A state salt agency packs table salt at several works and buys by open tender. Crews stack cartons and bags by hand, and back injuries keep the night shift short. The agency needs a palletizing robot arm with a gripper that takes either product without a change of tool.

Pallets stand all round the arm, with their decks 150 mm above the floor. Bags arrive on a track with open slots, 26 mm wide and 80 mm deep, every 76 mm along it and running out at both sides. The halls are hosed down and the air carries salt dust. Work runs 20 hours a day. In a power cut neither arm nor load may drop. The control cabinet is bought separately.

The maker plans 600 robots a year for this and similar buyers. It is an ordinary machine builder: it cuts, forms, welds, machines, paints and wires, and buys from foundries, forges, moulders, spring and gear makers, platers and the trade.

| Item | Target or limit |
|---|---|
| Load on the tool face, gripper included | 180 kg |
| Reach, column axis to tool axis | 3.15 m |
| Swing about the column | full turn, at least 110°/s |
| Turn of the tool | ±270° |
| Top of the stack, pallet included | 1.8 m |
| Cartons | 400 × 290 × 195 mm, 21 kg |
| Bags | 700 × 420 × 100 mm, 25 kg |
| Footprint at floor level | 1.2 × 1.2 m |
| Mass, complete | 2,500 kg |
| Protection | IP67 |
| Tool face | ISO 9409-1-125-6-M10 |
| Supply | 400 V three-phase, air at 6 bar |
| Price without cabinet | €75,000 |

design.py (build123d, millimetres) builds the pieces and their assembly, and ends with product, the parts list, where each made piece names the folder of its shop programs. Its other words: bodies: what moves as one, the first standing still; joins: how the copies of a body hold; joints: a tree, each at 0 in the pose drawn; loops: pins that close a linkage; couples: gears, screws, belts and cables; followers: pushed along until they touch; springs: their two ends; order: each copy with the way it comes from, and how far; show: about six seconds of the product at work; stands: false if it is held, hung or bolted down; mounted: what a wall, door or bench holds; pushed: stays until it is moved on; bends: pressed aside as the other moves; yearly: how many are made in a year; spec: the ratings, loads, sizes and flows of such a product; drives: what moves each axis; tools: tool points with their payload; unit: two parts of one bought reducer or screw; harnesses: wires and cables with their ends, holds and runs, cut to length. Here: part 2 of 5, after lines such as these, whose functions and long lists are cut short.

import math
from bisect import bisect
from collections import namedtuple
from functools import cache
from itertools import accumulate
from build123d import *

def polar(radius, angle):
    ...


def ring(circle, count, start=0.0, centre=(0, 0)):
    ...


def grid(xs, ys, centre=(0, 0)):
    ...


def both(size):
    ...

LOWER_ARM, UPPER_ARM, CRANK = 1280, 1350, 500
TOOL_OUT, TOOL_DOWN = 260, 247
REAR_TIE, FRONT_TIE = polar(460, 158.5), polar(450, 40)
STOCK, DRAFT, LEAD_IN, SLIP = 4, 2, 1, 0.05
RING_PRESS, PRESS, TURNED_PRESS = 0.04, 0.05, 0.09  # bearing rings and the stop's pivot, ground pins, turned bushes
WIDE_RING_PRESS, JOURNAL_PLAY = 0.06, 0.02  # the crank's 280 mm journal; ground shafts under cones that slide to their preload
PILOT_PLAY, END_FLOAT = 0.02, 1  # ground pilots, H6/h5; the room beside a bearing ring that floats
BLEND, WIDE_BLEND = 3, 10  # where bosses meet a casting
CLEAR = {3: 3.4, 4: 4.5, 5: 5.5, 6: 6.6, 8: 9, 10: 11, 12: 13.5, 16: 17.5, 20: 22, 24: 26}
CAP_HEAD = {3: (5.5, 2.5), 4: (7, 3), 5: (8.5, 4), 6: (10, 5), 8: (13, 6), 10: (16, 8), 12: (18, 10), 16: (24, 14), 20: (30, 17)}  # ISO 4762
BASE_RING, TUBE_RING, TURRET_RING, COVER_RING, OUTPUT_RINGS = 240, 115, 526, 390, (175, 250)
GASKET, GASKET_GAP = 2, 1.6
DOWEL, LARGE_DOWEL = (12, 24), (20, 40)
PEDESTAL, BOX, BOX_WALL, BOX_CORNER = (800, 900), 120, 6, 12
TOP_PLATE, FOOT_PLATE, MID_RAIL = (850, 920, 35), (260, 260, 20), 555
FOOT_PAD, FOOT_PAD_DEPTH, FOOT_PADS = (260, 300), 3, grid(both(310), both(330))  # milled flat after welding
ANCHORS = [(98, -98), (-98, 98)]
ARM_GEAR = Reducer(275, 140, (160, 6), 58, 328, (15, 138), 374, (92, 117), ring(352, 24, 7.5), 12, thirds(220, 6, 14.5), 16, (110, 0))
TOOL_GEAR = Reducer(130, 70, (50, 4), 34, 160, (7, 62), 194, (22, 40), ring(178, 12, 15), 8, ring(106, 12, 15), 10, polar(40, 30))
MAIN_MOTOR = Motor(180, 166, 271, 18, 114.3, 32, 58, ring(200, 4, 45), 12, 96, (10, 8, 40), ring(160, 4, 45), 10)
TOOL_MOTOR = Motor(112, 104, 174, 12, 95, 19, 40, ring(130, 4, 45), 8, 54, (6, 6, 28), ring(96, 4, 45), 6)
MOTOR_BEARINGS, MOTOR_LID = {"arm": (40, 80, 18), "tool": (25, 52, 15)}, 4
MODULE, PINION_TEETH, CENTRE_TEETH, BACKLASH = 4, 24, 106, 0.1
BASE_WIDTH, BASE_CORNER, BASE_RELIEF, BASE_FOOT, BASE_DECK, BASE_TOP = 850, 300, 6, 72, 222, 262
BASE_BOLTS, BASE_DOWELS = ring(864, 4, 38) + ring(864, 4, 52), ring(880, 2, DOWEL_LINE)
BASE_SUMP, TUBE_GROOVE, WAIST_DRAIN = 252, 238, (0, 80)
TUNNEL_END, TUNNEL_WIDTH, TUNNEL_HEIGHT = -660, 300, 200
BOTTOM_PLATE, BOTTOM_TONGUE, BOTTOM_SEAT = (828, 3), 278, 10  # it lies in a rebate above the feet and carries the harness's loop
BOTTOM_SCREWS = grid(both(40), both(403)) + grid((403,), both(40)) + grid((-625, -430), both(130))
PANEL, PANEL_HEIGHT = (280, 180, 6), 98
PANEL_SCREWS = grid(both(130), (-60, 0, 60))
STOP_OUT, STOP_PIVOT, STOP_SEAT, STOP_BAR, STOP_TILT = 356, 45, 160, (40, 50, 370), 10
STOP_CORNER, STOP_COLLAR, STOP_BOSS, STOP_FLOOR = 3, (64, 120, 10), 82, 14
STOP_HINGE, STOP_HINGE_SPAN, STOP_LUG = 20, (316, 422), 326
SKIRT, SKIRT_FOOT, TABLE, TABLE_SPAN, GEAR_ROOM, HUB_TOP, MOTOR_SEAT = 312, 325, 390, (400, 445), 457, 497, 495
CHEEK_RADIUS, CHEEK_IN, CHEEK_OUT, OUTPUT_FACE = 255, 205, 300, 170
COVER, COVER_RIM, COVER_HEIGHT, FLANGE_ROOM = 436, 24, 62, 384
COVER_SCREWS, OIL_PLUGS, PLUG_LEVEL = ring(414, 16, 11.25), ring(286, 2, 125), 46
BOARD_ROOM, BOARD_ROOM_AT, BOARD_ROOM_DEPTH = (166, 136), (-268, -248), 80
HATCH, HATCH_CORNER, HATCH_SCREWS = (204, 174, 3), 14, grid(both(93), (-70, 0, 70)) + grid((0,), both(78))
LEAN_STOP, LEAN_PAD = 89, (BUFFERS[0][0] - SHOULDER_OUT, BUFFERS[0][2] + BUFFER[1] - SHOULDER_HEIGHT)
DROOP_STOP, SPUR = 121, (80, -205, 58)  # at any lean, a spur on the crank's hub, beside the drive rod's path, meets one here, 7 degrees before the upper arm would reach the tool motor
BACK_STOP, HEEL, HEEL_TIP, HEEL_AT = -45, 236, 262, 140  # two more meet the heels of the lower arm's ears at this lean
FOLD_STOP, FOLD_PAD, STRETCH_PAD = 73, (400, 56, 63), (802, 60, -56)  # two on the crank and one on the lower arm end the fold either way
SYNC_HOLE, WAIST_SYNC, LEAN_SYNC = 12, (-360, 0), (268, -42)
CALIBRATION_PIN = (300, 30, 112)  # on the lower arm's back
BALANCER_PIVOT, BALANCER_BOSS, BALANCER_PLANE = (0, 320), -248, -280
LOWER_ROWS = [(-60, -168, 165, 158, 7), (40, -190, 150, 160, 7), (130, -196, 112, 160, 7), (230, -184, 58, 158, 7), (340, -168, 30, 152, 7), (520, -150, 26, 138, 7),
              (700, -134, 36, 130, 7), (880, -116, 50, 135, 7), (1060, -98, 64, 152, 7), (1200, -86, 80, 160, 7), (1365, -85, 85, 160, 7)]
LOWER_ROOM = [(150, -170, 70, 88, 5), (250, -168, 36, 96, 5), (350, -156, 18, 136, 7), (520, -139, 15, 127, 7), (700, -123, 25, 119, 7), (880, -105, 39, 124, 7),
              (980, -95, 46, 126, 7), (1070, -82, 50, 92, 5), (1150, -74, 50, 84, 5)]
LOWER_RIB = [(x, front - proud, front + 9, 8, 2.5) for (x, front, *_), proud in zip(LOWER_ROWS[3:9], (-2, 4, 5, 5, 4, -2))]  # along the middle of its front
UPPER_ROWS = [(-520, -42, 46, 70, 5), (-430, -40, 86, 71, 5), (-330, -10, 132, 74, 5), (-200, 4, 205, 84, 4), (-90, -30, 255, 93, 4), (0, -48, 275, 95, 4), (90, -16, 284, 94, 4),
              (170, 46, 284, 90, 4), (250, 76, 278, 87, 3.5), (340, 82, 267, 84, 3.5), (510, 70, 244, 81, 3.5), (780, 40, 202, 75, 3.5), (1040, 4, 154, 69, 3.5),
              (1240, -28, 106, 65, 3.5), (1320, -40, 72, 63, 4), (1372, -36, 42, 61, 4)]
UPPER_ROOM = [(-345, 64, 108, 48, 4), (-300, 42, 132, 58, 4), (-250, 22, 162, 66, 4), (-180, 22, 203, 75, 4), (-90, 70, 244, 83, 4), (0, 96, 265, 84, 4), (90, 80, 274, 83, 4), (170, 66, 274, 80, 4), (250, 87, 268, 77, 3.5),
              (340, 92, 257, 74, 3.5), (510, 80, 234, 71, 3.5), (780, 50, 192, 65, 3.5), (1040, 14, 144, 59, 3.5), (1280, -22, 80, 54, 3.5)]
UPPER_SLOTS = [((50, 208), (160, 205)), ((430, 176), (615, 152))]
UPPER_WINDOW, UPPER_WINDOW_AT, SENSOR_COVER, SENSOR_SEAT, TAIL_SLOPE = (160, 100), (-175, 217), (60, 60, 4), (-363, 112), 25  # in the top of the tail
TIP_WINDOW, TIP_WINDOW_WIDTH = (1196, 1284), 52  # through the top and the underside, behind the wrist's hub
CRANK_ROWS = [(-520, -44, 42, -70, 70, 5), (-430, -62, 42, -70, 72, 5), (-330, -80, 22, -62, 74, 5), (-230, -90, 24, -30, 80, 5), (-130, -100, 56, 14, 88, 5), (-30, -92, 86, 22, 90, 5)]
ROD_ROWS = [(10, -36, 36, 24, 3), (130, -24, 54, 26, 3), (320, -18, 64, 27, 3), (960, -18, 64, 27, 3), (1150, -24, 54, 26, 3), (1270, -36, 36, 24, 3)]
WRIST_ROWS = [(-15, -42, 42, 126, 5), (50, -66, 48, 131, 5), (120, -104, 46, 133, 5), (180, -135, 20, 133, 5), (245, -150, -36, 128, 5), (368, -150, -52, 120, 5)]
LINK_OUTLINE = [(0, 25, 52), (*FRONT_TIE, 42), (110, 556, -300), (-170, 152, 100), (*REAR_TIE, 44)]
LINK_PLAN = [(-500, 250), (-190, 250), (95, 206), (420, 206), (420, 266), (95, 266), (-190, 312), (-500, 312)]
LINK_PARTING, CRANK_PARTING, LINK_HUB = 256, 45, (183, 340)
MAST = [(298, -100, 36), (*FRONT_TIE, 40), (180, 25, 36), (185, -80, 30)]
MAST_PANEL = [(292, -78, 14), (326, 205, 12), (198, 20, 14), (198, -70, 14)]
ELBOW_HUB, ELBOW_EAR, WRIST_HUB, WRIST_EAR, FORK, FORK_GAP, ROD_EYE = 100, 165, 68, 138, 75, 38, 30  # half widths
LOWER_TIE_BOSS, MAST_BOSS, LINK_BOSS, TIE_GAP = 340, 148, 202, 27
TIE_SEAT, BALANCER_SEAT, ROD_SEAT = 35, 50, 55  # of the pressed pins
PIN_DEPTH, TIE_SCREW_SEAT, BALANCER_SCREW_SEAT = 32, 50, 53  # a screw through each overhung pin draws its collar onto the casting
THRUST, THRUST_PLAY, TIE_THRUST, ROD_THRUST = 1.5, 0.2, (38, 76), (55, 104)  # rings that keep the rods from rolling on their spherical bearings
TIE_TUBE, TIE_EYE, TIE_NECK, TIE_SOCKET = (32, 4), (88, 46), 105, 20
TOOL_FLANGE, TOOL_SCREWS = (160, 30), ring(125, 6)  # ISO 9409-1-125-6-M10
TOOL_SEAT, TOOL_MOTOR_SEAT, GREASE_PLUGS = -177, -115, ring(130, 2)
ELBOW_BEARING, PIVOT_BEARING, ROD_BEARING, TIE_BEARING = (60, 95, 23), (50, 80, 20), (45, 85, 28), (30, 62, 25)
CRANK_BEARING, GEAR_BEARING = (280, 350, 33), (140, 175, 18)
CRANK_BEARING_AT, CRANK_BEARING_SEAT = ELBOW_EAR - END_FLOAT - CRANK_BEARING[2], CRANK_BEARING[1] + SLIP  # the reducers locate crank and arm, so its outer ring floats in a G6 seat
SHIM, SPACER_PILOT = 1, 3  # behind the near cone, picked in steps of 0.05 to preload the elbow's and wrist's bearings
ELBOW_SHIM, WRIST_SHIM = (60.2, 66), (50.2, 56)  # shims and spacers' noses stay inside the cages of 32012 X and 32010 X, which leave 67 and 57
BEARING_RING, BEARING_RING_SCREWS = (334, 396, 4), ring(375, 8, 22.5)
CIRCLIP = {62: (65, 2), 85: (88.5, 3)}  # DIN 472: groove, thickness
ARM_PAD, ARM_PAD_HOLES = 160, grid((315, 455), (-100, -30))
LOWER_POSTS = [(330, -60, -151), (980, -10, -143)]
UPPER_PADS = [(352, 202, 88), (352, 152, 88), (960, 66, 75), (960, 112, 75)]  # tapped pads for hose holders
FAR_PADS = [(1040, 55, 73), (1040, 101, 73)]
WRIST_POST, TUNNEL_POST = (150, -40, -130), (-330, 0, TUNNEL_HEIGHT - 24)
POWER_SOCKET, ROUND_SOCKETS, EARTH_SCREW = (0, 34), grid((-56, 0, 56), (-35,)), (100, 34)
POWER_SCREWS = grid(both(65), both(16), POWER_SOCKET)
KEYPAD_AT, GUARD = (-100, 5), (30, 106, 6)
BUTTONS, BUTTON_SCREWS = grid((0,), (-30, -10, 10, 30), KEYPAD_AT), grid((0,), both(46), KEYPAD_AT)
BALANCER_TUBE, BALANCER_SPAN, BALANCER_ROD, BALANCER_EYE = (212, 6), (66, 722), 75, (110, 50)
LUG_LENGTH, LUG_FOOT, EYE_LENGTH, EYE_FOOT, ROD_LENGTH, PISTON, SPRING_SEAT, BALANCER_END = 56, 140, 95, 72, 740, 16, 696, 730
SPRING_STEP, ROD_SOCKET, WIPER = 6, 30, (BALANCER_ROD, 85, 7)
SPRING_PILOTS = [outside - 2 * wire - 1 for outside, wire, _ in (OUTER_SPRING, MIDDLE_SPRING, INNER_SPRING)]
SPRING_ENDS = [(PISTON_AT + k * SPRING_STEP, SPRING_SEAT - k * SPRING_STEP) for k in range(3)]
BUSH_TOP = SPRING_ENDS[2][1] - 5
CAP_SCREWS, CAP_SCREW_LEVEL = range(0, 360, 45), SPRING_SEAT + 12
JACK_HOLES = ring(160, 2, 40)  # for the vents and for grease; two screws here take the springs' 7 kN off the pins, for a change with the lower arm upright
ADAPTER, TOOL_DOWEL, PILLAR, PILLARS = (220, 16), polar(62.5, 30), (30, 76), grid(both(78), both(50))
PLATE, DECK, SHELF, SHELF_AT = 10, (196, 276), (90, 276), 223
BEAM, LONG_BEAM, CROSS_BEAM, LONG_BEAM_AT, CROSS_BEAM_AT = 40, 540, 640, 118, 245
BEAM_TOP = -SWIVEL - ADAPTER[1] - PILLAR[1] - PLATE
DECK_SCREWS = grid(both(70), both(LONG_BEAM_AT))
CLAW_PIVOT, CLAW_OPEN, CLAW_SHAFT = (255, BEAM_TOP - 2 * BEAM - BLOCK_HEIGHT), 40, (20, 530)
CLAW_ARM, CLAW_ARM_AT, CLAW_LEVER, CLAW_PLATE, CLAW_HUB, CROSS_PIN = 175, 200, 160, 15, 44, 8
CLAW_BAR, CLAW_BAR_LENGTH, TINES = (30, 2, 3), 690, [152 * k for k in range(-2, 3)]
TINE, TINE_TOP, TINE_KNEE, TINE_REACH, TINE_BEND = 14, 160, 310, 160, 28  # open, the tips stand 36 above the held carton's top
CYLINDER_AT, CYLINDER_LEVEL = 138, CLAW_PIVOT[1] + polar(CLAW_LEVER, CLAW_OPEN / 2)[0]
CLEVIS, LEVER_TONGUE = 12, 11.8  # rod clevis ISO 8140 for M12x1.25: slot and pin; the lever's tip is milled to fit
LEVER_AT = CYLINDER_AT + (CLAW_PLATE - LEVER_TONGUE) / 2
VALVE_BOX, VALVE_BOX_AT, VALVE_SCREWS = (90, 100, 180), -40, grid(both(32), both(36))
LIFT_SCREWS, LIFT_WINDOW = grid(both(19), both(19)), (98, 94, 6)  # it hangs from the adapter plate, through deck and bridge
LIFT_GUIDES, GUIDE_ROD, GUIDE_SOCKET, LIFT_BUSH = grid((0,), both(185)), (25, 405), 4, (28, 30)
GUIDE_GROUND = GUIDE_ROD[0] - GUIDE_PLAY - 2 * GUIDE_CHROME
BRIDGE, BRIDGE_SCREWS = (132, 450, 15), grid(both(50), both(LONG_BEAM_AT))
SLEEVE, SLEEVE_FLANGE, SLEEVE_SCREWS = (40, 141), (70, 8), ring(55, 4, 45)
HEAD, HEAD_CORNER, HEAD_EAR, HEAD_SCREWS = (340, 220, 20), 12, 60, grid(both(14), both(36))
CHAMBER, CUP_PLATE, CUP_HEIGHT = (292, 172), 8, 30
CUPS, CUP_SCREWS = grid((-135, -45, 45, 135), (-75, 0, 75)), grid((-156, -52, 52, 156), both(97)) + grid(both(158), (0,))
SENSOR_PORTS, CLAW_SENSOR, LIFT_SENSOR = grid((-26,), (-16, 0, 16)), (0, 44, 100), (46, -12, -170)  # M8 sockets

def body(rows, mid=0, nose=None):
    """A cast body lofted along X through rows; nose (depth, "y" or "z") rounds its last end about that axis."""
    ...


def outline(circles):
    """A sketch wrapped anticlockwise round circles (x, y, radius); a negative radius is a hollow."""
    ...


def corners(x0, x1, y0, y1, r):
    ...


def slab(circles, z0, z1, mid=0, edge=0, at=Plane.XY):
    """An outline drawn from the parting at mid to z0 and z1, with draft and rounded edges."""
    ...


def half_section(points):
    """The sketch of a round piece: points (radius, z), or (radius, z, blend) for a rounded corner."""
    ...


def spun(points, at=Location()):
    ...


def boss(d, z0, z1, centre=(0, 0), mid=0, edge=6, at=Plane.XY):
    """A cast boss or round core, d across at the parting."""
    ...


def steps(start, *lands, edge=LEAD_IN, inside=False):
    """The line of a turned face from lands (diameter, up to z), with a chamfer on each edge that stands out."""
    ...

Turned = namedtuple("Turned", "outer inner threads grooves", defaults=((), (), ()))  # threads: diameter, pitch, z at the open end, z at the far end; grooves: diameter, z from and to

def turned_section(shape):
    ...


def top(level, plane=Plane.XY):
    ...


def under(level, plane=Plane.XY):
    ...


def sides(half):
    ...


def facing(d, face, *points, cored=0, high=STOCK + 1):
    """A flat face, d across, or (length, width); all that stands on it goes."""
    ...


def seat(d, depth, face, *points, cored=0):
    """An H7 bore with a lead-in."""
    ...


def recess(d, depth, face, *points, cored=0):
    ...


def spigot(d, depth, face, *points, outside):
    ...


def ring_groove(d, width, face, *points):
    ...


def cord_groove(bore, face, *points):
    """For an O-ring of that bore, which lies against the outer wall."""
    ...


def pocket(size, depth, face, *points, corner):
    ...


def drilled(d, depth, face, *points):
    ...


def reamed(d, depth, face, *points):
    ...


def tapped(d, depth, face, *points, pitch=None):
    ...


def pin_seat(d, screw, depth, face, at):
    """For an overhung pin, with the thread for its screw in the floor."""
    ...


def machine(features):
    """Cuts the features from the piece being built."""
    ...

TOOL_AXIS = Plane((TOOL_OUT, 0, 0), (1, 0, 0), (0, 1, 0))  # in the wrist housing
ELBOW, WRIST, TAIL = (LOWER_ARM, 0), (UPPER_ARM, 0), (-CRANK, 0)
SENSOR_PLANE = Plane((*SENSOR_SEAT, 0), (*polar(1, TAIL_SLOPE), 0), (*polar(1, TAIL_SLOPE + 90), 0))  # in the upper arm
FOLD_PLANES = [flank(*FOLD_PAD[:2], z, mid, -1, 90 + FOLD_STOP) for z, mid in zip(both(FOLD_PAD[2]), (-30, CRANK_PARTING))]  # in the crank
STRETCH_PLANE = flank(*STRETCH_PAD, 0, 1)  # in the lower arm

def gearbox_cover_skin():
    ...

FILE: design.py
@cache
def gearbox_cover_core():
    """The oil room over the reducer's bolt heads"""
    return spun([(0, -40), (154, -40), (156, -STOCK), (154, 30, 8), (53, 30), (50, 100), (0, 100)])


GEARBOX_COVER = [facing(COVER + 6, under(0), cored=304), recess(376, 1, under(0), cored=304), seat(ARM_GEAR.case, 9, under(1), cored=304), cord_groove(COVER_RING, under(0)),
                 facing(256, top(COVER_HEIGHT), cored=96), seat(MAIN_MOTOR.pilot, 34, top(COVER_HEIGHT), cored=96), facing(26, top(COVER_RIM), *COVER_SCREWS, high=17),
                 facing(30, top(PLUG_LEVEL), *OIL_PLUGS, high=6), drilled(CLEAR[10], COVER_RIM + 1, top(COVER_RIM), *COVER_SCREWS),
                 tapped(MAIN_MOTOR.size, 20, top(COVER_HEIGHT), *MAIN_MOTOR.screws), tapped(20, 21, top(PLUG_LEVEL), *OIL_PLUGS, pitch=1.5)]


def make_gearbox_cover():
    with BuildPart() as cover:
        add(gearbox_cover_skin())
        add(gearbox_cover_core(), mode=Mode.SUBTRACT)
        machine(GEARBOX_COVER)
    return cover.part


@cache
def lower_arm_skin():
    with BuildPart() as skin:
        add(body(LOWER_ROWS, nose=(85, "z")))
        add(boss(410, -OUTPUT_FACE - STOCK, ELBOW_EAR + STOCK, edge=0))
        fillet(skin.edges(Select.NEW), BLEND)
        add(boss(146, *both(ELBOW_EAR + STOCK), ELBOW, edge=0))
        fillet(skin.edges(Select.NEW), BLEND)
        add(body(LOWER_RIB))
        add(slab(corners(290, 480, -125, -5, 12), 138, ARM_PAD, 138, 4))  # for extra equipment
        heel = [(140, -130, 8), (HEEL_TIP - 8, -26, 8), (HEEL_TIP - 8, -8, 8), (180, -8, 8)]  # like the other buffers' pads
        toe = corners(*(LEAN_PAD[0] + x for x in both(30)), LEAN_PAD[1], -70, 8)
        for turn, shape in ((180 + BACK_STOP, heel), (LEAN_STOP - 90, toe)):
            add([Rot(0, 0, turn) * slab(shape, *sorted(span), span[0], 3) for span in ((100, 162), (-118, -166))])
        add(slab(corners(*(STRETCH_PAD[0] + x for x in both(36)), 20, STRETCH_PAD[1], 8), STRETCH_PAD[2] - 30, 0, 0, 3))
    return skin.part


@cache
def lower_arm_core():
    """The hollow and both forks"""
    with BuildPart() as core:
        add(body(LOWER_ROOM))
        add(slab([(-200, -200, 50), (150, -215, 50), (285, 200, 50), (-200, 200, 50)], -126, 108, edge=35))
        add(slab([(1135, -105, 45), (1375, -105, 45), (1375, 105, 45), (1095, 105, 45)], *both(ELBOW_HUB + 5), edge=30))
        add([boss(330, 60, 215, mid=60, edge=0), boss(150, -220, -60, mid=-60, edge=0), boss(82, *both(215), ELBOW, edge=0)])
    return core.part


LOWER = [facing(416, top(ELBOW_EAR), cored=316), seat(CRANK_BEARING_SEAT, CRANK_BEARING[2] + 2 * END_FLOAT, top(ELBOW_EAR), cored=316),
         facing(416, under(-OUTPUT_FACE), cored=136), seat(ARM_GEAR.spigot[0], 8, under(-OUTPUT_FACE), cored=136), *(cord_groove(d, under(-OUTPUT_FACE)) for d in OUTPUT_RINGS),
         *(f for face in sides(ELBOW_EAR) for f in (facing(146, face, ELBOW, cored=66), seat(ELBOW_BEARING[1] - RING_PRESS, 33, face, ELBOW, cored=66))),
         *(seat(85, 29, face, ELBOW, cored=66) for face in sides(ELBOW_EAR - 33)),
         tapped(16, 28, under(-OUTPUT_FACE), *ARM_GEAR.output_screws), reamed(DOWEL[0], 12, under(-OUTPUT_FACE), ARM_GEAR.dowel), tapped(12, 18, top(ARM_PAD), *ARM_PAD_HOLES),
         tapped(6, 14, top(ELBOW_EAR), *BEARING_RING_SCREWS), tapped(10, 24, top(0, STRETCH_PLANE)), drilled(SYNC_HOLE, 14, under(-157), LEAN_SYNC),
         reamed(LARGE_DOWEL[0], 20, under(-CALIBRATION_PIN[1] - 4, Plane.XZ), CALIBRATION_PIN[::2]),
         *(f for x, y, z in LOWER_POSTS for f in (facing(24, under(z), (x, y), high=8), tapped(10, 46, under(z), (x, y))))]


def make_lower_arm():
    with BuildPart() as arm:
        add(lower_arm_skin())
        add(lower_arm_core(), mode=Mode.SUBTRACT)
        machine(LOWER)
    return arm.part


def fork_features():
    return [*(facing(122, face, TAIL) for face in sides(FORK)), *(seat(ROD_SEAT, FORK - FORK_GAP + 2, face, TAIL) for face in sides(FORK))]


@cache
def crank_skin():
    """The crank lies between the cheeks"""
    with BuildPart() as skin:
        add(body(CRANK_ROWS, CRANK_PARTING))
        revolve(half_section([(0, 12), (112, 12, 10), (114, 37, 6), (150, 38, 4), (151, CRANK_PARTING), (146, OUTPUT_FACE + STOCK), (0, OUTPUT_FACE + STOCK)]), Axis.Z)
        add(boss(124, *both(FORK + STOCK), TAIL, CRANK_PARTING))
        fillet(skin.edges(Select.NEW), BLEND)
        x, y, z = FOLD_PAD
        add([Rot(0, 0, 90 + FOLD_STOP) * slab(corners(x - 32, x + 32, y, y + 46, 6), *span, 3) for span in ((-z - 28, -30, -30), (30, z + 28, CRANK_PARTING))])
        x, y, z = SPUR
        add(Rot(0, 0, DROOP_STOP) * slab([(x + 8, -40, 8), (x + 8, y - 19, 8), (x + 52, y + 10, 10), (x + 52, -20, 10)], z - 26, z + 26, CRANK_PARTING, 3))
    return skin.part


@cache
def crank_core():
    with BuildPart() as core:
        add(slab([(-590, -90, 20), (-470, -90, 20), (-230, 35, 20), (-230, 90, 20), (-590, 90, 20)], *both(FORK_GAP), FORK_GAP - 8, 6))
        revolve(half_section([(0, -60), (74, -60), (77, 24), (78, 40), (96, 56, 8), (96, 112, 8), (75, 130), (72, 220), (0, 220)]), Axis.Z)
        add(slab([(-240, -40, 20), (-176, -32, 24)], -80, 130, CRANK_PARTING))
    return core.part


CRANK_CUTS = [facing(300, top(OUTPUT_FACE), cored=140), spigot(CRANK_BEARING[0] + WIDE_RING_PRESS, OUTPUT_FACE - CRANK_BEARING_AT, top(OUTPUT_FACE), outside=304), seat(ARM_GEAR.spigot[0], 8, top(OUTPUT_FACE), cored=140), *fork_features(),
              *(cord_groove(d, top(OUTPUT_FACE)) for d in OUTPUT_RINGS), tapped(16, 28, top(OUTPUT_FACE), *ARM_GEAR.output_screws), reamed(DOWEL[0], 12, top(OUTPUT_FACE), ARM_GEAR.dowel),
              *(tapped(10, 18, top(0, plane)) for plane in FOLD_PLANES)]


def make_crank():
    with BuildPart() as crank:
        add(crank_skin())
        add(crank_core(), mode=Mode.SUBTRACT)
        machine(CRANK_CUTS)
    return crank.part


def eye_features(bearing, half, *points, cored=0):
    """A spherical roller bearing's seat in the middle of an eye, between a shoulder and a DIN 472 circlip"""
    _, d, width = bearing
    return [recess(d - 8, 2 * half + 0.4, top(half), *points, cored=cored), seat(d - RING_PRESS / 2, half + width / 2, top(half), *points, cored=d - 8),
            ring_groove(CIRCLIP[d][0], CIRCLIP[d][1] + 0.15, top(width / 2 + CIRCLIP[d][1] + 0.15), *points)]


@cache
def drive_rod_skin():
    with BuildPart() as skin:
        add(body(ROD_ROWS))
        add([boss(118, *both(ROD_EYE + STOCK), end) for end in ((0, 0), ELBOW)])
        fillet(skin.edges(Select.NEW), BLEND)
    return skin.part


@cache
def drive_rod_core():
    return Part() + [boss(70, *both(70), end) for end in ((0, 0), ELBOW)]


DRIVE_ROD = [*(f for face in sides(ROD_EYE) for f in (facing(122, face, (0, 0), ELBOW, cored=64), recess(ROD_BEARING[1] - 8, ROD_EYE + 1, face, (0, 0), ELBOW, cored=64))),
             *eye_features(ROD_BEARING, ROD_EYE, (0, 0), ELBOW)[1:]]


def make_drive_rod():
    with BuildPart() as rod:
        add(drive_rod_skin())
        add(drive_rod_core(), mode=Mode.SUBTRACT)
        machine(DRIVE_ROD)
    return rod.part


@cache
def upper_arm_skin():
    with BuildPart() as skin:
        add(body(UPPER_ROWS))
        add(boss(150, *both(ELBOW_HUB + STOCK)))
        fillet(skin.edges(Select.NEW), BLEND)
        add([boss(122, *both(FORK + STOCK), TAIL), boss(122, *both(WRIST_HUB + STOCK), WRIST)])
        add([boss(36, *both(z), (x, y), edge=3) for x, y, z in UPPER_PADS])
        add([boss(36, -z, 0, (x, y), edge=3) for x, y, z in FAR_PADS])
    return skin.part


@cache
def upper_arm_core():
    sloping = lambda at: Plane((*at, 0), SENSOR_PLANE.x_dir)
    with BuildPart() as core:
        add(slab(corners(*both(SENSOR_COVER[0] / 2 + 4), -20, 45, 6), *both(SENSOR_COVER[1] / 2 + 3), at=sloping(SENSOR_SEAT)))  # the flat for the calibration sensor
        split(bisect_by=SENSOR_PLANE)
        add(slab(corners(*both(UPPER_WINDOW[0] / 2), -80, 65, 48), *both(UPPER_WINDOW[1] / 2), edge=44, at=sloping(UPPER_WINDOW_AT)))
        add(body(UPPER_ROOM))
        add([slab([(*a, 32), (*b, 32)], *both(135)) for a, b in UPPER_SLOTS])
        add(slab(corners(*TIP_WINDOW, -95, 175, 26), *both(TIP_WINDOW_WIDTH / 2), edge=22))
        add(slab([(1130, 62, 28), (1200, 48, 28)], -120, 0))  # the harness leaves on the far side
        add(slab([(-75, -110, 24), (190, -110, 24), (215, 110, 24), (-75, 110, 24)], *both(48), edge=14))  # and enters between the elbow's ears
        add(slab([(-590, -90, 20), (-230, -90, 20), (-230, -35, 20), (-470, 90, 20), (-590, 90, 20)], *both(FORK_GAP), edge=6))
        add([boss(52, *both(150)), boss(42, *both(115), WRIST)])
    return core.part


UPPER = [*(f for face in sides(ELBOW_HUB) for f in (facing(152, face, cored=40), seat(ELBOW_BEARING[0], 54, face, cored=40))), *fork_features(),
         *(f for face in sides(WRIST_HUB) for f in (facing(124, face, WRIST, cored=34), seat(PIVOT_BEARING[0], WRIST_HUB + 1, face, WRIST, cored=34))),
         *(recess(d + 0.1, SPACER_PILOT + shim, face, at, cored=d - 24) for d, half, at in ((70, ELBOW_HUB, (0, 0)), (60, WRIST_HUB, WRIST)) for face, shim in zip(sides(half), (SHIM, 0))),
         *(tapped(10, 20, under(-z), (x, y)) for x, y, z in FAR_PADS),
         *(tapped(10, 20, face, (x, y)) for x, y, z in UPPER_PADS for face in sides(z)), tapped(6, 11, top(0, SENSOR_PLANE))]


def make_upper_arm():
    with BuildPart() as arm:
        add(upper_arm_skin())
        add(upper_arm_core(), mode=Mode.SUBTRACT)
        machine(UPPER)
    return arm.part


@cache
def elbow_link_skin():
    with BuildPart() as skin:
        add(slab(LINK_OUTLINE, 190, 330, LINK_PARTING))
        with BuildSketch(Plane.XZ) as plan:  # cranked, from the lower tie rod's plane in to the upper one's
            Polygon(*LINK_PLAN, align=None)
            fillet(plan.vertices().filter_by_position(Axis.X, -300, 300), 80)
        extrude(amount=400, both=True, mode=Mode.INTERSECT)
        broad = [e for f in skin.faces() if abs(f.normal_at().Z) > 0.9 for e in f.edges()]
        fillet([e for e in broad if sum(e.is_same(other) for other in broad) == 1], 5)
        add([boss(128, LINK_HUB[0] - STOCK, LINK_HUB[1] + STOCK, mid=LINK_PARTING, edge=10),
             boss(96, 244, LOWER_TIE_BOSS + STOCK, REAR_TIE, LINK_PARTING), boss(94, LINK_BOSS - STOCK, 274, FRONT_TIE, LINK_PARTING)])
    return skin.part


@cache
def elbow_link_core():
    """The bore, and four pockets in the back"""
    with BuildPart() as core:
        add([boss(70, 135, 390, mid=LINK_PARTING), boss(50, 210, LOWER_TIE_BOSS - 56, REAR_TIE, 270)])
        add(slab([(-350, 172, 40), (-215, 100, 22), (-215, 210, 22)], 210, 297, 287, 8))
        add(slab([(-152, 92, 22), (50, 100, 22), (50, 220, 22), (-152, 216, 22)], 170, 254, 244, 8))
        add(slab([(112, 100, 20), (268, 246, 18), (112, 224, 20)], 170, 251, 241, 8))
    return core.part


ELBOW_LINK = [*(f for face, depth in ((top(LINK_HUB[1]), 48), (under(LINK_HUB[0]), 29)) for f in (facing(130, face, cored=60), seat(PIVOT_BEARING[1] - RING_PRESS, depth, face, cored=60))),
              *(f for face, at in ((top(LOWER_TIE_BOSS), REAR_TIE), (under(LINK_BOSS), FRONT_TIE)) for f in (facing(100, face, at), *pin_seat(TIE_SEAT, 12, 22, face, at)))]


def make_elbow_link():
    with BuildPart() as link:
        add(elbow_link_skin())
        add(elbow_link_core(), mode=Mode.SUBTRACT)
        machine(ELBOW_LINK)
    return link.part


@cache
def wrist_housing_casting():
    with BuildPart() as housing:
        add(body(WRIST_ROWS, nose=(112, "y")))
        add(boss(122, *both(WRIST_EAR + STOCK)))
        fillet(housing.edges(Select.NEW), BLEND)
        add(spun([(0, TOOL_SEAT - STOCK), (101, TOOL_SEAT - STOCK), (103, -100), (0, -100)], TOOL_AXIS.location))
        add(slab(MAST, 98, 143, 112, 9))
        add(boss(92, 92, MAST_BOSS + STOCK, FRONT_TIE, 112))
        add(slab(MAST_PANEL, 135, 150, 150, 5), mode=Mode.SUBTRACT)
        # The fork for the arm's tip, the motor's well and the reducer's room
        add(slab([(-90, -110, 20), (10, -110, 20), (82, -62, 20), (215, 90, 20), (-90, 90, 20)], *both(WRIST_HUB + 5), edge=10), mode=Mode.SUBTRACT)
        add(slab([(135, -60, 26), (190, -68, 30)], *both(104), edge=12), mode=Mode.SUBTRACT)
        add(spun([(0, -200), (75, -200), (75, -143, 6), (42, -143), (42, TOOL_MOTOR_SEAT + 3), (92, TOOL_MOTOR_SEAT + 3, 4), (98, 80), (0, 80)], TOOL_AXIS.location), mode=Mode.SUBTRACT)
        add(boss(68, *both(190)), mode=Mode.SUBTRACT)
    return housing.part


WRIST_HOUSING = [*(f for face in sides(WRIST_EAR) for f in (facing(122, face, cored=54), seat(PIVOT_BEARING[1] - RING_PRESS, 46, face, cored=54))), *(seat(72, 21, face, cored=54) for face in sides(WRIST_EAR - 46)),
                 facing(98, top(MAST_BOSS), FRONT_TIE), *pin_seat(TIE_SEAT, 12, 22, top(MAST_BOSS), FRONT_TIE), facing(24, under(WRIST_POST[2]), WRIST_POST[:2], high=10),
                 facing(208, under(TOOL_SEAT, TOOL_AXIS), cored=146), seat(TOOL_GEAR.case, 24, under(TOOL_SEAT, TOOL_AXIS), cored=146),
                 facing(150, top(TOOL_MOTOR_SEAT, TOOL_AXIS), cored=80), seat(TOOL_MOTOR.pilot, 29, top(TOOL_MOTOR_SEAT, TOOL_AXIS), cored=80),
                 tapped(TOOL_GEAR.size, 16, under(TOOL_SEAT, TOOL_AXIS), *TOOL_GEAR.case_screws), tapped(TOOL_MOTOR.size, 16, top(TOOL_MOTOR_SEAT, TOOL_AXIS), *TOOL_MOTOR.screws),
                 tapped(10, 30, top(TOOL_MOTOR_SEAT, TOOL_AXIS), *GREASE_PLUGS, pitch=1), tapped(10, 13, under(WRIST_POST[2]), WRIST_POST[:2]),
                 drilled(6, 8, top(TOOL_OUT + 102, Plane.YZ), (TOOL_SEAT + 10, 0))]  # the last is the tool axis's zero mark


def make_wrist_housing():
    with BuildPart() as housing:
        add(wrist_housing_casting())
        machine(WRIST_HOUSING)
    return housing.part


@cache
def tie_eye_skin():
    with BuildPart() as skin:
        add(boss(TIE_EYE[0], *both(TIE_EYE[1] / 2 + 3), edge=5))
        add(spun([(0, 30), (22, 30), (20, TIE_NECK - 1, 2), (0, TIE_NECK)], Plane.YZ.location))
    return skin.part


@cache
def tie_eye_core():
    return boss(48, *both(55), edge=3)


TIE_EYE_CUTS = [*(facing(92, face, cored=44, high=4) for face in sides(TIE_EYE[1] / 2)), *eye_features(TIE_BEARING, TIE_EYE[1] / 2, cored=44),
                recess(TIE_TUBE[0] + 0.2, TIE_SOCKET, top(TIE_NECK, Plane.YZ))]


def make_tie_eye():
    with BuildPart() as eye:
        add(tie_eye_skin())
        add(tie_eye_core(), mode=Mode.SUBTRACT)
        machine(TIE_EYE_CUTS)
    return eye.part


# ---------------------------------------------------------------- turned pieces

def bush(bore, start, *lands, edge=0.5):
    return Turned(steps(start, *lands, edge=edge), steps(start, (bore, lands[-1][1]), edge=edge, inside=True))


def support_washer(bearing, middle, eye, thrust):
    """It clamps the inner ring of a bearing about middle, and backs the thrust ring on an eye of that half width."""
    back = middle + eye + THRUST_PLAY + THRUST
    return bush(bearing[0] + 0.1, middle + bearing[2] / 2, (thrust[0], back), (thrust[1], back + 3))


def far_end(shape):
    return shape.outer[-1][1]


def lathe_work(shape, features=()):
    with BuildPart() as part:
        revolve(turned_section(shape), Axis.Z)
        for d, z0, z1 in shape.grooves:
            revolve(half_section([(d / 2, z0), (d, z0), (d, z1), (d / 2, z1)]), Axis.Z, mode=Mode.SUBTRACT)
        machine(features)
    return part.part


CABLE_TUBE = bush(108, BASE_DECK, (116 + TURNED_PRESS, BASE_SUMP), (120, HUB_TOP), edge=1)
STOP_AXLE_SEAT = STOP_HINGE + RING_PRESS
STOP_AXLE = Turned(steps(0, (STOP_AXLE_SEAT, STOP_HINGE_SPAN[1] - STOP_HINGE_SPAN[0])))
STOP_AXLE_HOLE = [tapped(10, 18, top(far_end(STOP_AXLE)))]  # for a puller
ELBOW_SHAFT = Turned(steps(-321, (45, -266), (56, BALANCER_BOSS), (70, -155), (60 - JOURNAL_PLAY, 180), (50 - JOURNAL_PLAY, 326)), threads=[(45, 1.5, -321, -305), (60, 2, 180, 162), (50, 1.5, 326, 308)])
ELBOW_SPACER, ELBOW_RING = bush(60.1, ELBOW_HUB - SPACER_PILOT, (70, 126), (ELBOW_SHIM[1], 132)), bush(60.1, 155, (70, 166))
LINK_RING = bush(50.1, 180, (60, 192))  # it backs the link's inboard cone over 3.5 of its face, and carries the seal
WRIST_SHAFT = Turned(steps(-124, (60, -112), (50 - JOURNAL_PLAY, 126)), threads=[(50, 1.5, 126, 108)])
WRIST_SPACER = bush(50.1, WRIST_HUB - SPACER_PILOT, (60, 87), (WRIST_SHIM[1], 92))
ELBOW_SHAFT_HOLE, WRIST_SHAFT_HOLES = [drilled(10, 12, top(35, Plane.YZ), (0, -225))], [drilled(6, 8, under(-124), *ring(40, 2))]  # a pin spanner holds each shaft against its nut
ROD_WASHER = support_washer(ROD_BEARING, 0, ROD_EYE, ROD_THRUST)
ROD_PIN, ROD_PIN_HOLE = Turned(steps(-FORK - 6, (70, -FORK), (ROD_SEAT + PRESS, -far_end(ROD_WASHER)), (45, 62))), [tapped(12, 26, top(62))]
ROD_SLEEVE = Turned(steps(far_end(ROD_WASHER), (ROD_SEAT - SLIP, FORK + 0.5), (70, FORK + 6)),
                    steps(far_end(ROD_WASHER), (45 + SLIP, 64), (40, 66), (CLEAR[12], FORK + 6), edge=0, inside=True))  # it clamps the bearing, not the fork
TIE_PIN = Turned(steps(2 - PIN_DEPTH, (TIE_SEAT + PRESS, 0), (52, 8), (40, 14.5), (30, 64)), steps(2 - PIN_DEPTH, (CLEAR[12], TIE_SCREW_SEAT), (19, 64), edge=0), [(30, 1.5, 64, 50)])

TIE_WASHER = support_washer(TIE_BEARING, TIE_GAP, TIE_EYE[1] / 2, TIE_THRUST)
BALANCER_PIN = Turned(steps(2 - PIN_DEPTH, (BALANCER_SEAT + PRESS, 0), (72, 12), (56, 18), (45, 73)), steps(2 - PIN_DEPTH, (CLEAR[16], BALANCER_SCREW_SEAT), (25, 73), edge=0), [(45, 1.5, 73, 57)])
BALANCER_WASHER = support_washer(ROD_BEARING, BALANCER_BOSS - BALANCER_PLANE, BALANCER_EYE[1] / 2, ROD_THRUST)
BALANCER_BORE = BALANCER_TUBE[0] - 2 * BALANCER_TUBE[1]
BALANCER_FIT = BALANCER_BORE - 0.5
BALANCER_HEAD = Turned(steps(LUG_LENGTH, (BALANCER_TUBE[0], BALANCER_SPAN[0]), (BALANCER_FIT, LUG_LENGTH + 20), edge=2))
BALANCER_HEAD_HOLES = [tapped(12, 24, under(LUG_LENGTH), *JACK_HOLES, pitch=1.5)]
BALANCER_CAP = bush(WIPER[1], SPRING_ENDS[2][1], (SPRING_PILOTS[1], SPRING_ENDS[1][1]), (SPRING_PILOTS[0], SPRING_SEAT), (BALANCER_FIT, BALANCER_SPAN[1]), (BALANCER_TUBE[0], BALANCER_END), edge=1)
GUIDE_BUSH = bush(BALANCER_ROD + 0.2, BUSH_TOP, (SPRING_PILOTS[2], SPRING_ENDS[2][1]), (WIPER[1] + TURNED_PRESS, BALANCER_END - WIPER[2]))
GUIDE_RING = (BALANCER_BORE - 5.5, -13, -3)  # its groove
BALANCER_PISTON = Turned(steps(-PISTON, (BALANCER_BORE - 2, 0), *zip(SPRING_PILOTS, (SPRING_STEP, 2 * SPRING_STEP, ROD_SOCKET + 10))),
                         steps(-PISTON, (33, 5), (CLEAR[20], ROD_SOCKET), (BALANCER_ROD + 0.1, ROD_SOCKET + 10), edge=0.5, inside=True), grooves=[GUIDE_RING])
SPRING_GUIDE = bush(BALANCER_ROD - TURNED_PRESS, 0, (SPRING_PILOTS[2] - 2, 160), edge=2)
PISTON_HOLES = [drilled(10, PISTON + SPRING_STEP + 1, under(-PISTON), *ring(142, 6))]  # the air passes
PISTON_ROD, PISTON_ROD_HOLES = Turned(steps(0, (BALANCER_ROD, ROD_LENGTH))), [tapped(20, 36, under(0)), tapped(24, 40, top(ROD_LENGTH))]
RADIAL = [Plane.YZ.rotated((0, 0, a)) for a in CAP_SCREWS]
BALANCER_CAP_HOLES = [tapped(10, 18, top(BALANCER_FIT / 2, plane), (0, CAP_SCREW_LEVEL)) for plane in RADIAL]
BALANCER_TUBE_HOLES = [drilled(10.2, 8, top(BALANCER_TUBE[0] / 2, plane), (0, CAP_SCREW_LEVEL)) for plane in RADIAL]
FLANGE = Turned(steps(0, TOOL_FLANGE), steps(0, (80, 8), (TOOL_GEAR.spigot[0], TOOL_FLANGE[1]), inside=True))
FLANGE_HOLES = [recess(18, 18, under(0), *TOOL_GEAR.output_screws), drilled(CLEAR[10], 31, under(0), *TOOL_GEAR.output_screws), tapped(10, 18, under(0), *TOOL_SCREWS),
                reamed(10, 11, under(0), TOOL_DOWEL), reamed(10, 11, top(TOOL_FLANGE[1]), TOOL_GEAR.dowel), drilled(6, 6, top(TOOL_FLANGE[0] / 2, Plane.YZ), (0, 22))]  # the last is the zero mark
ADAPTER_PLATE = bush(36, -ADAPTER[1], (ADAPTER[0], 0), (80 - SLIP, 5), edge=1)
ADAPTER_HOLES = [drilled(CLEAR[10], 17, under(-ADAPTER[1]), *TOOL_SCREWS, *PILLARS), reamed(10, 17, under(-ADAPTER[1]), TOOL_DOWEL), drilled(CLEAR[6], 22, under(-ADAPTER[1]), *LIFT_SCREWS)]
LIFT_ROD, LIFT_ROD_HOLE = Turned(steps(0, (GUIDE_GROUND, GUIDE_ROD[1]))), [tapped(10, 20, under(0))]
LIFT_BUSHES = (-SLEEVE[1], BRIDGE[2] - LIFT_BUSH[1])
GUIDE_SLEEVE = Turned(steps(-SLEEVE[1], (SLEEVE[0], -SLEEVE_FLANGE[1]), (SLEEVE_FLANGE[0], 0), (SLEEVE[0], BRIDGE[2])),
                      steps(-SLEEVE[1], (LIFT_BUSH[0], LIFT_BUSHES[0] + LIFT_BUSH[1]), (GUIDE_ROD[0] + 1, LIFT_BUSHES[1]), (LIFT_BUSH[0], BRIDGE[2]), edge=0.5, inside=True))
SLEEVE_HOLES = [drilled(CLEAR[6], SLEEVE_FLANGE[1] + 1, top(0), *SLEEVE_SCREWS)]
GRIPPER_PILLAR, PILLAR_HOLES = Turned(steps(0, PILLAR)), [tapped(10, 24, under(0)), tapped(10, 24, top(PILLAR[1]))]
PINION_FACE, PINION_LENGTH = 30, 65
PINION = Turned(steps(0, (MODULE * (PINION_TEETH + 2), PINION_FACE), (56, PINION_LENGTH)), steps(0, (44, 12), (MAIN_MOTOR.shaft, PINION_LENGTH), inside=True))
PINION_KEYWAY = MAIN_MOTOR.shaft / 2 + 3.3  # DIN 6885
PINION_WASHER = bush(CLEAR[10], 7, (42, 12), edge=0)


def make_cable_tube():
    return lathe_work(CABLE_TUBE)


def make_stop_pivot():
    return lathe_work(STOP_AXLE, STOP_AXLE_HOLE)


def make_elbow_shaft():
    return lathe_work(ELBOW_SHAFT, ELBOW_SHAFT_HOLE)


def make_elbow_spacer():
    return lathe_work(ELBOW_SPACER)


def make_elbow_ring():
    return lathe_work(ELBOW_RING)


def make_link_ring():
    return lathe_work(LINK_RING)


def make_wrist_shaft():
    return lathe_work(WRIST_SHAFT, WRIST_SHAFT_HOLES)


def make_wrist_spacer():
    return lathe_work(WRIST_SPACER)


def make_rod_pin():
    return lathe_work(ROD_PIN, ROD_PIN_HOLE)


def make_rod_sleeve():
    return lathe_work(ROD_SLEEVE)


def make_rod_washer():
    return lathe_work(ROD_WASHER)


def make_tie_pin():
    return lathe_work(TIE_PIN)


def make_tie_washer():
    return lathe_work(TIE_WASHER)


def make_balancer_pin():
    return lathe_work(BALANCER_PIN)


def make_balancer_washer():
    return lathe_work(BALANCER_WASHER)


def make_balancer_head():
    return lathe_work(BALANCER_HEAD, BALANCER_HEAD_HOLES)


def make_balancer_cap():
    return lathe_work(BALANCER_CAP, BALANCER_CAP_HOLES)


def make_guide_bush():
    return lathe_work(GUIDE_BUSH)


def make_balancer_piston():
    return lathe_work(BALANCER_PISTON, PISTON_HOLES)


def make_piston_rod():
    return lathe_work(PISTON_ROD, PISTON_ROD_HOLES)


def make_tool_flange():
    return lathe_work(FLANGE, FLANGE_HOLES)


def make_adapter_plate():
    return lathe_work(ADAPTER_PLATE, ADAPTER_HOLES)


def make_guide_rod():
    return lathe_work(LIFT_ROD, LIFT_ROD_HOLE)


def make_guide_sleeve():
    return lathe_work(GUIDE_SLEEVE, SLEEVE_HOLES)


def make_pillar():
    return lathe_work(GRIPPER_PILLAR, PILLAR_HOLES)


def make_pinion_washer():
    return lathe_work(PINION_WASHER)


def gear_outline(teeth):
    """Involute teeth of 20 degrees, the first on +X."""
    pitch = MODULE * teeth / 2
    base, root, tip = pitch * math.cos(math.radians(20)), pitch - 1.25 * MODULE, pitch + MODULE
    roll = lambda r: math.tan(math.acos(base / r)) - math.acos(base / r)
    half = lambda r: math.degrees((math.pi * MODULE / 2 - BACKLASH) / (2 * pitch) + roll(pitch) - roll(max(r, base)))
    blend = 0.44 * MODULE
    radii = [root + blend + (tip - root - blend) * k / 6 for k in range(7)]
    foot = [(root + blend * (1 - math.sin(t)), half(radii[0]) + math.degrees(blend * (1 - math.cos(t)) / root)) for t in (0, math.pi / 4, math.pi / 2)]
    with BuildLine() as tooth:
        Spline([polar(r, -half(r)) for r in radii])
        ThreePointArc(polar(tip, -half(tip)), (tip + 0.2, 0), polar(tip, half(tip)))
        Spline([polar(r, half(r)) for r in radii])
        ThreePointArc([polar(r, a) for r, a in foot])
        Line(polar(root, foot[2][1]), polar(root, 360 / teeth - foot[2][1]))
        ThreePointArc([polar(r, 360 / teeth - a) for r, a in foot])
    with BuildSketch() as sketch:
        make_face([Rot(0, 0, 360 * k / teeth) * edge for k in range(teeth) for edge in tooth.edges()])
    return sketch.sketch


def make_waist_pinion():
    with BuildPart() as pinion:
        revolve(turned_section(PINION), Axis.Z)
        extrude(gear_outline(PINION_TEETH), amount=PINION_LENGTH, mode=Mode.INTERSECT)
        Box(PINION_KEYWAY, MAIN_MOTOR.key[0], PINION_LENGTH, align=(Align.MIN, Align.CENTER, Align.MIN), mode=Mode.SUBTRACT)
    return pinion.part


# ---------------------------------------------------------------- pieces cut from plate and sheet

def panel(length, width, corner, *holes):
    """A flat blank; each of holes is (diameter or window, places)."""
    with BuildSketch() as sketch:
        RectangleRounded(length, width, corner)
        for size, places in holes:
            with Locations(*places):
                RectangleRounded(*size, mode=Mode.SUBTRACT) if isinstance(size, tuple) else Circle(size / 2, mode=Mode.SUBTRACT)
    return sketch.sketch


def plate_work(blank, thickness, features=(), start=0):
    with BuildPart() as part:
        extrude(Plane.XY.offset(start) * blank, amount=thickness, dir=(0, 0, 1))
        machine(features)
    return part.part


def motor_outline(m):
    with BuildSketch() as sketch:
        Rectangle(m.body, m.body)
        chamfer(sketch.vertices(), m.body - math.sqrt(2) * (math.hypot(*m.screws[0]) - CAP_HEAD[m.size][0] / 2 - 1))
        fillet(sketch.vertices(), 8)
    return sketch.sketch


def motor_cover_blank(m):
    with BuildSketch() as sketch:
        add(motor_outline(m))
        with Locations(*m.lid_screws):
            Circle(CLEAR[5] / 2, mode=Mode.SUBTRACT)
    return sketch.sketch


def eye_blank(length, foot):
    with BuildSketch() as sketch:
        add(outline([(0, 0, BALANCER_EYE[0] / 2), *((length - 4, y, 4) for y in both(foot / 2))]))
        Circle(34, mode=Mode.SUBTRACT)
    return sketch.sketch


def pedestal_top_blank():
    return panel(*TOP_PLATE[:2], 30, (520, [(0, 0)]))


def pedestal_foot_blank():
    return panel(*FOOT_PLATE[:2], 15, (CLEAR[20], [*ANCHORS, (0, 0)]))  # the middle hole vents the leg


def bottom_plate_blank():
    with BuildSketch() as sketch:
        Circle(BOTTOM_PLATE[0] / 2)
        Rectangle(-TUNNEL_END - 1, BOTTOM_TONGUE, align=(Align.MAX, Align.CENTER))
        fillet([v for v in sketch.vertices() if v.X < 0], 6)
        with Locations(*BOTTOM_SCREWS):
            Circle(CLEAR[5] / 2, mode=Mode.SUBTRACT)
        with Locations(WAIST_DRAIN):  # for the drain plug's key and hose
            Circle(20, mode=Mode.SUBTRACT)
    return sketch.sketch


def connector_plate_blank():
    return panel(*PANEL[:2], 10, (CLEAR[6], PANEL_SCREWS), ((112, 36, 3), [POWER_SOCKET]), (12.5, BUTTONS))


def button_guard_blank():
    return Pos(*KEYPAD_AT) * panel(*GUARD[:2], 6, ((17, 78, 8), [(0, 0)]))


def ring_blank(bore, d, screws=()):
    with BuildSketch() as sketch:
        Circle(d / 2)
        Circle(bore / 2, mode=Mode.SUBTRACT)
        for at in screws:
            with Locations(at):
                Circle(CLEAR[6] / 2, mode=Mode.SUBTRACT)
    return sketch.sketch


def thrust_ring_blank(hub, d):
    return ring_blank(hub + 0.4, d)


def hatch_blank():
    return panel(*HATCH[:2], HATCH_CORNER, (CLEAR[5], HATCH_SCREWS))


def hatch_gasket_blank():
    return panel(*HATCH[:2], HATCH_CORNER, (CLEAR[5], HATCH_SCREWS), ((*BOARD_ROOM, HATCH_CORNER), [(0, 0)]))


def deck_blank():
    return panel(*DECK, 8, (CLEAR[10], PILLARS), (LIFT_WINDOW, [(0, 0)]))


def shelf_blank():
    return panel(*SHELF, 8, ((16, 48, 7), [(SENSOR_PORTS[1][0], VALVE_BOX_AT)]))


def bridge_blank():
    return panel(*BRIDGE[:2], 40, (LIFT_WINDOW, [(0, 0)]), (SLEEVE[0] + 0.6, LIFT_GUIDES))  # the sleeves find their places on the rods before they are tightened


def suction_head_blank():
    with BuildSketch() as sketch:
        Rectangle(*HEAD[:2])
        Rectangle(HEAD_EAR, math.dist(*LIFT_GUIDES) + 44)
        fillet(sketch.vertices(), HEAD_CORNER)
    return sketch.sketch


def cup_plate_blank():
    return panel(*HEAD[:2], HEAD_CORNER)


def cup_gasket_blank():
    return panel(*HEAD[:2], HEAD_CORNER, (CLEAR[6], CUP_SCREWS), ((*CHAMBER, HEAD_CORNER), [(0, 0)]))


def sensor_cover_blank():
    return panel(*SENSOR_COVER[:2], 8, (CLEAR[6], [(0, 0)]))


def stop_collar_blank():
    return panel(*STOP_COLLAR, ((*STOP_BAR[:2], STOP_CORNER), [(0, 0)]))


def claw_arm_blank():
    return outline([(0, 0, CLAW_HUB / 2), (CLAW_ARM - 2, -12, 2), (CLAW_ARM - 2, 12, 2)])


def claw_lever_blank():
    return outline([(0, 0, CLAW_HUB / 2), (*LEVER_TIP, 13)])


LEVER_TIP = polar(CLAW_LEVER, 180 - CLAW_OPEN / 2)
PEDESTAL_TOP_HOLES = [tapped(24, TOP_PLATE[2] + 6, top(TOP_PLATE[2]), *BASE_BOLTS)]
PEDESTAL_TOP_CUTS = [pocket(FOOT_PAD, FOOT_PAD_DEPTH, top(TOP_PLATE[2]), *FOOT_PADS, corner=12), seat(LARGE_DOWEL[0], LARGE_DOWEL[1] / 2, top(TOP_PLATE[2] - FOOT_PAD_DEPTH), *BASE_DOWELS)]
GUARD_HOLES = [drilled(CLEAR[3], GUARD[2] + 1, top(GUARD[2]), *BUTTON_SCREWS)]
CONNECTOR_HOLES = [*GUARD_HOLES, tapped(20, PANEL[2] + 3, top(PANEL[2]), *ROUND_SOCKETS, pitch=1.5), tapped(4, PANEL[2] + 2, top(PANEL[2]), *POWER_SCREWS), tapped(6, PANEL[2] + 2, top(PANEL[2]), EARTH_SCREW)]
LUG_CUTS = eye_features(ROD_BEARING, BALANCER_EYE[1] / 2, cored=64)
EYE_CUTS = [*LUG_CUTS, tapped(24, 32, top(EYE_LENGTH, Plane.YZ))]
DECK_HOLES = [drilled(CLEAR[8], PLATE + 1, top(PLATE), *DECK_SCREWS)]
BRIDGE_HOLES = [drilled(CLEAR[8], BRIDGE[2] + 1, top(BRIDGE[2]), *BRIDGE_SCREWS), tapped(6, BRIDGE[2] + 2, top(BRIDGE[2]), *((x, y + at) for _, at in LIFT_GUIDES for x, y in SLEEVE_SCREWS))]
SHELF_HOLES = [drilled(CLEAR[8], PLATE + 1, top(PLATE), *grid((CROSS_BEAM_AT - SHELF_AT,), both(LONG_BEAM_AT))), drilled(CLEAR[6], PLATE + 1, top(PLATE), *((x, y + VALVE_BOX_AT) for x, y in VALVE_SCREWS))]
CUP_PLATE_HOLES = [drilled(CLEAR[6], CUP_PLATE + 1, top(CUP_PLATE), *CUP_SCREWS), tapped(12, CUP_PLATE + 2, top(CUP_PLATE), *CUPS, pitch=1)]
CLAW_HUB_HOLES = [reamed(CLAW_SHAFT[0], CLAW_PLATE + 1, top(CLAW_PLATE / 2)), reamed(CROSS_PIN, CLAW_HUB + 5, top(CLAW_HUB / 2 + 3, Plane.XZ))]
CLAW_LEVER_HOLES = [facing(60, top(LEVER_TONGUE - CLAW_PLATE / 2), LEVER_TIP, high=STOCK), *CLAW_HUB_HOLES, reamed(CLEVIS, LEVER_TONGUE + 1, top(LEVER_TONGUE - CLAW_PLATE / 2), LEVER_TIP)]


def make_pedestal_top():
    return plate_work(pedestal_top_blank(), TOP_PLATE[2], PEDESTAL_TOP_HOLES + PEDESTAL_TOP_CUTS)


def make_pedestal_foot():
    return plate_work(pedestal_foot_blank(), FOOT_PLATE[2])


def make_bottom_plate():
    return plate_work(bottom_plate_blank(), BOTTOM_PLATE[1])


def make_connector_plate():
    return plate_work(connector_plate_blank(), PANEL[2], CONNECTOR_HOLES)


def make_button_guard():
    return plate_work(button_guard_blank(), GUARD[2], GUARD_HOLES)


def make_bearing_ring():
    return plate_work(ring_blank(*BEARING_RING[:2], BEARING_RING_SCREWS), BEARING_RING[2])


def make_elbow_shim():
    return plate_work(ring_blank(*ELBOW_SHIM), SHIM)


def make_wrist_shim():
    return plate_work(ring_blank(*WRIST_SHIM), SHIM)


def make_tie_thrust_ring():
    return plate_work(thrust_ring_blank(*TIE_THRUST), THRUST)


def make_rod_thrust_ring():
    return plate_work(thrust_ring_blank(*ROD_THRUST), THRUST)


def make_hatch():
    return plate_work(hatch_blank(), HATCH[2])


def make_hatch_gasket():
    return plate_work(hatch_gasket_blank(), GASKET)


def make_motor_cover():
    return plate_work(motor_cover_blank(MAIN_MOTOR), MOTOR_LID)


def make_tool_motor_cover():
    return plate_work(motor_cover_blank(TOOL_MOTOR), MOTOR_LID)


def make_sensor_cover():
    return plate_work(sensor_cover_blank(), SENSOR_COVER[2])


def make_stop_collar():
    return plate_work(stop_collar_blank(), PLATE)


def make_balancer_lug():
    return plate_work(eye_blank(LUG_LENGTH, LUG_FOOT), BALANCER_EYE[1], LUG_CUTS, -BALANCER_EYE[1] / 2)


def make_balancer_eye():
    return plate_work(eye_blank(EYE_LENGTH, EYE_FOOT), BALANCER_EYE[1], EYE_CUTS, -BALANCER_EYE[1] / 2)


def make_deck():
    return plate_work(deck_blank(), PLATE, DECK_HOLES)


def make_bridge():
    return plate_work(bridge_blank(), BRIDGE[2], BRIDGE_HOLES)


def make_shelf():
    return plate_work(shelf_blank(), PLATE, SHELF_HOLES)


def make_cup_plate():
    return plate_work(cup_plate_blank(), CUP_PLATE, CUP_PLATE_HOLES)


def make_cup_gasket():
    return plate_work(cup_gasket_blank(), GASKET)


def make_claw_arm():
    return plate_work(claw_arm_blank(), CLAW_PLATE, CLAW_HUB_HOLES, -CLAW_PLATE / 2)


def make_claw_lever():
    return plate_work(claw_lever_blank(), CLAW_PLATE, CLAW_LEVER_HOLES, -CLAW_PLATE / 2)


# ---------------------------------------------------------------- sawn, milled and bent pieces

ON_END = (Align.CENTER, Align.CENTER, Align.MIN)
RAILS = [side - 2 * BOX for side in PEDESTAL]
TIE_LENGTHS = [arm - 2 * (TIE_NECK - TIE_SOCKET) for arm in (LOWER_ARM, UPPER_ARM)]
RAIL_VENT = [drilled(6, BOX_WALL + 1, top(BOX / 2, Plane.XZ), (0, 60))]
TIE_VENT = [drilled(3, TIE_TUBE[1] + 1, top(TIE_TUBE[0] / 2, Plane.YZ), (0, 60))]
STOP_PIN_HOLE = [reamed(STOP_HINGE + 0.1, STOP_BAR[0] + 1, top(STOP_BAR[0] / 2, Plane.YZ))]
# The pin bears the drive's peak torque at 260 MPa. In a crash it bends, takes 13 kJ and is changed; its pivot then bears 160 kN, 255 MPa in shear
STOP_PIN_TAIL = -22
T_SLOT = [(20, -18), (20, -4.1), (15.5, -4.1), (15.5, -10), (12.5, -10), (7.8, -5.3), (7.8, 5.3), (12.5, 10), (15.5, 10), (15.5, 4.1), (20, 4.1), (20, 18)]  # profile 40 x 40, slot 8
BEAM_OUTLINE = [(x * c - y * s, x * s + y * c) for c, s in ((1, 0), (0, 1), (-1, 0), (0, -1)) for x, y in T_SLOT]
LONG_BEAM_HOLES = [drilled(8.2, BEAM + 1, top(BEAM / 2), *grid(both(CROSS_BEAM_AT), (0,)))]
CLAW_SHAFT_HOLES = [reamed(CROSS_PIN, CLAW_SHAFT[0] + 1, top(CLAW_SHAFT[0] / 2, Plane.XZ), *grid((0,), (*both(CLAW_ARM_AT), LEVER_AT)))]
CLAW_BAR_HOLES = [drilled(TINE + 0.1, CLAW_BAR[0] + 1, top(CLAW_BAR[0] / 2, Plane.YZ), *grid((0,), TINES))]
BRACKET_PIVOT = CYLINDER_LEVEL - BEAM_TOP
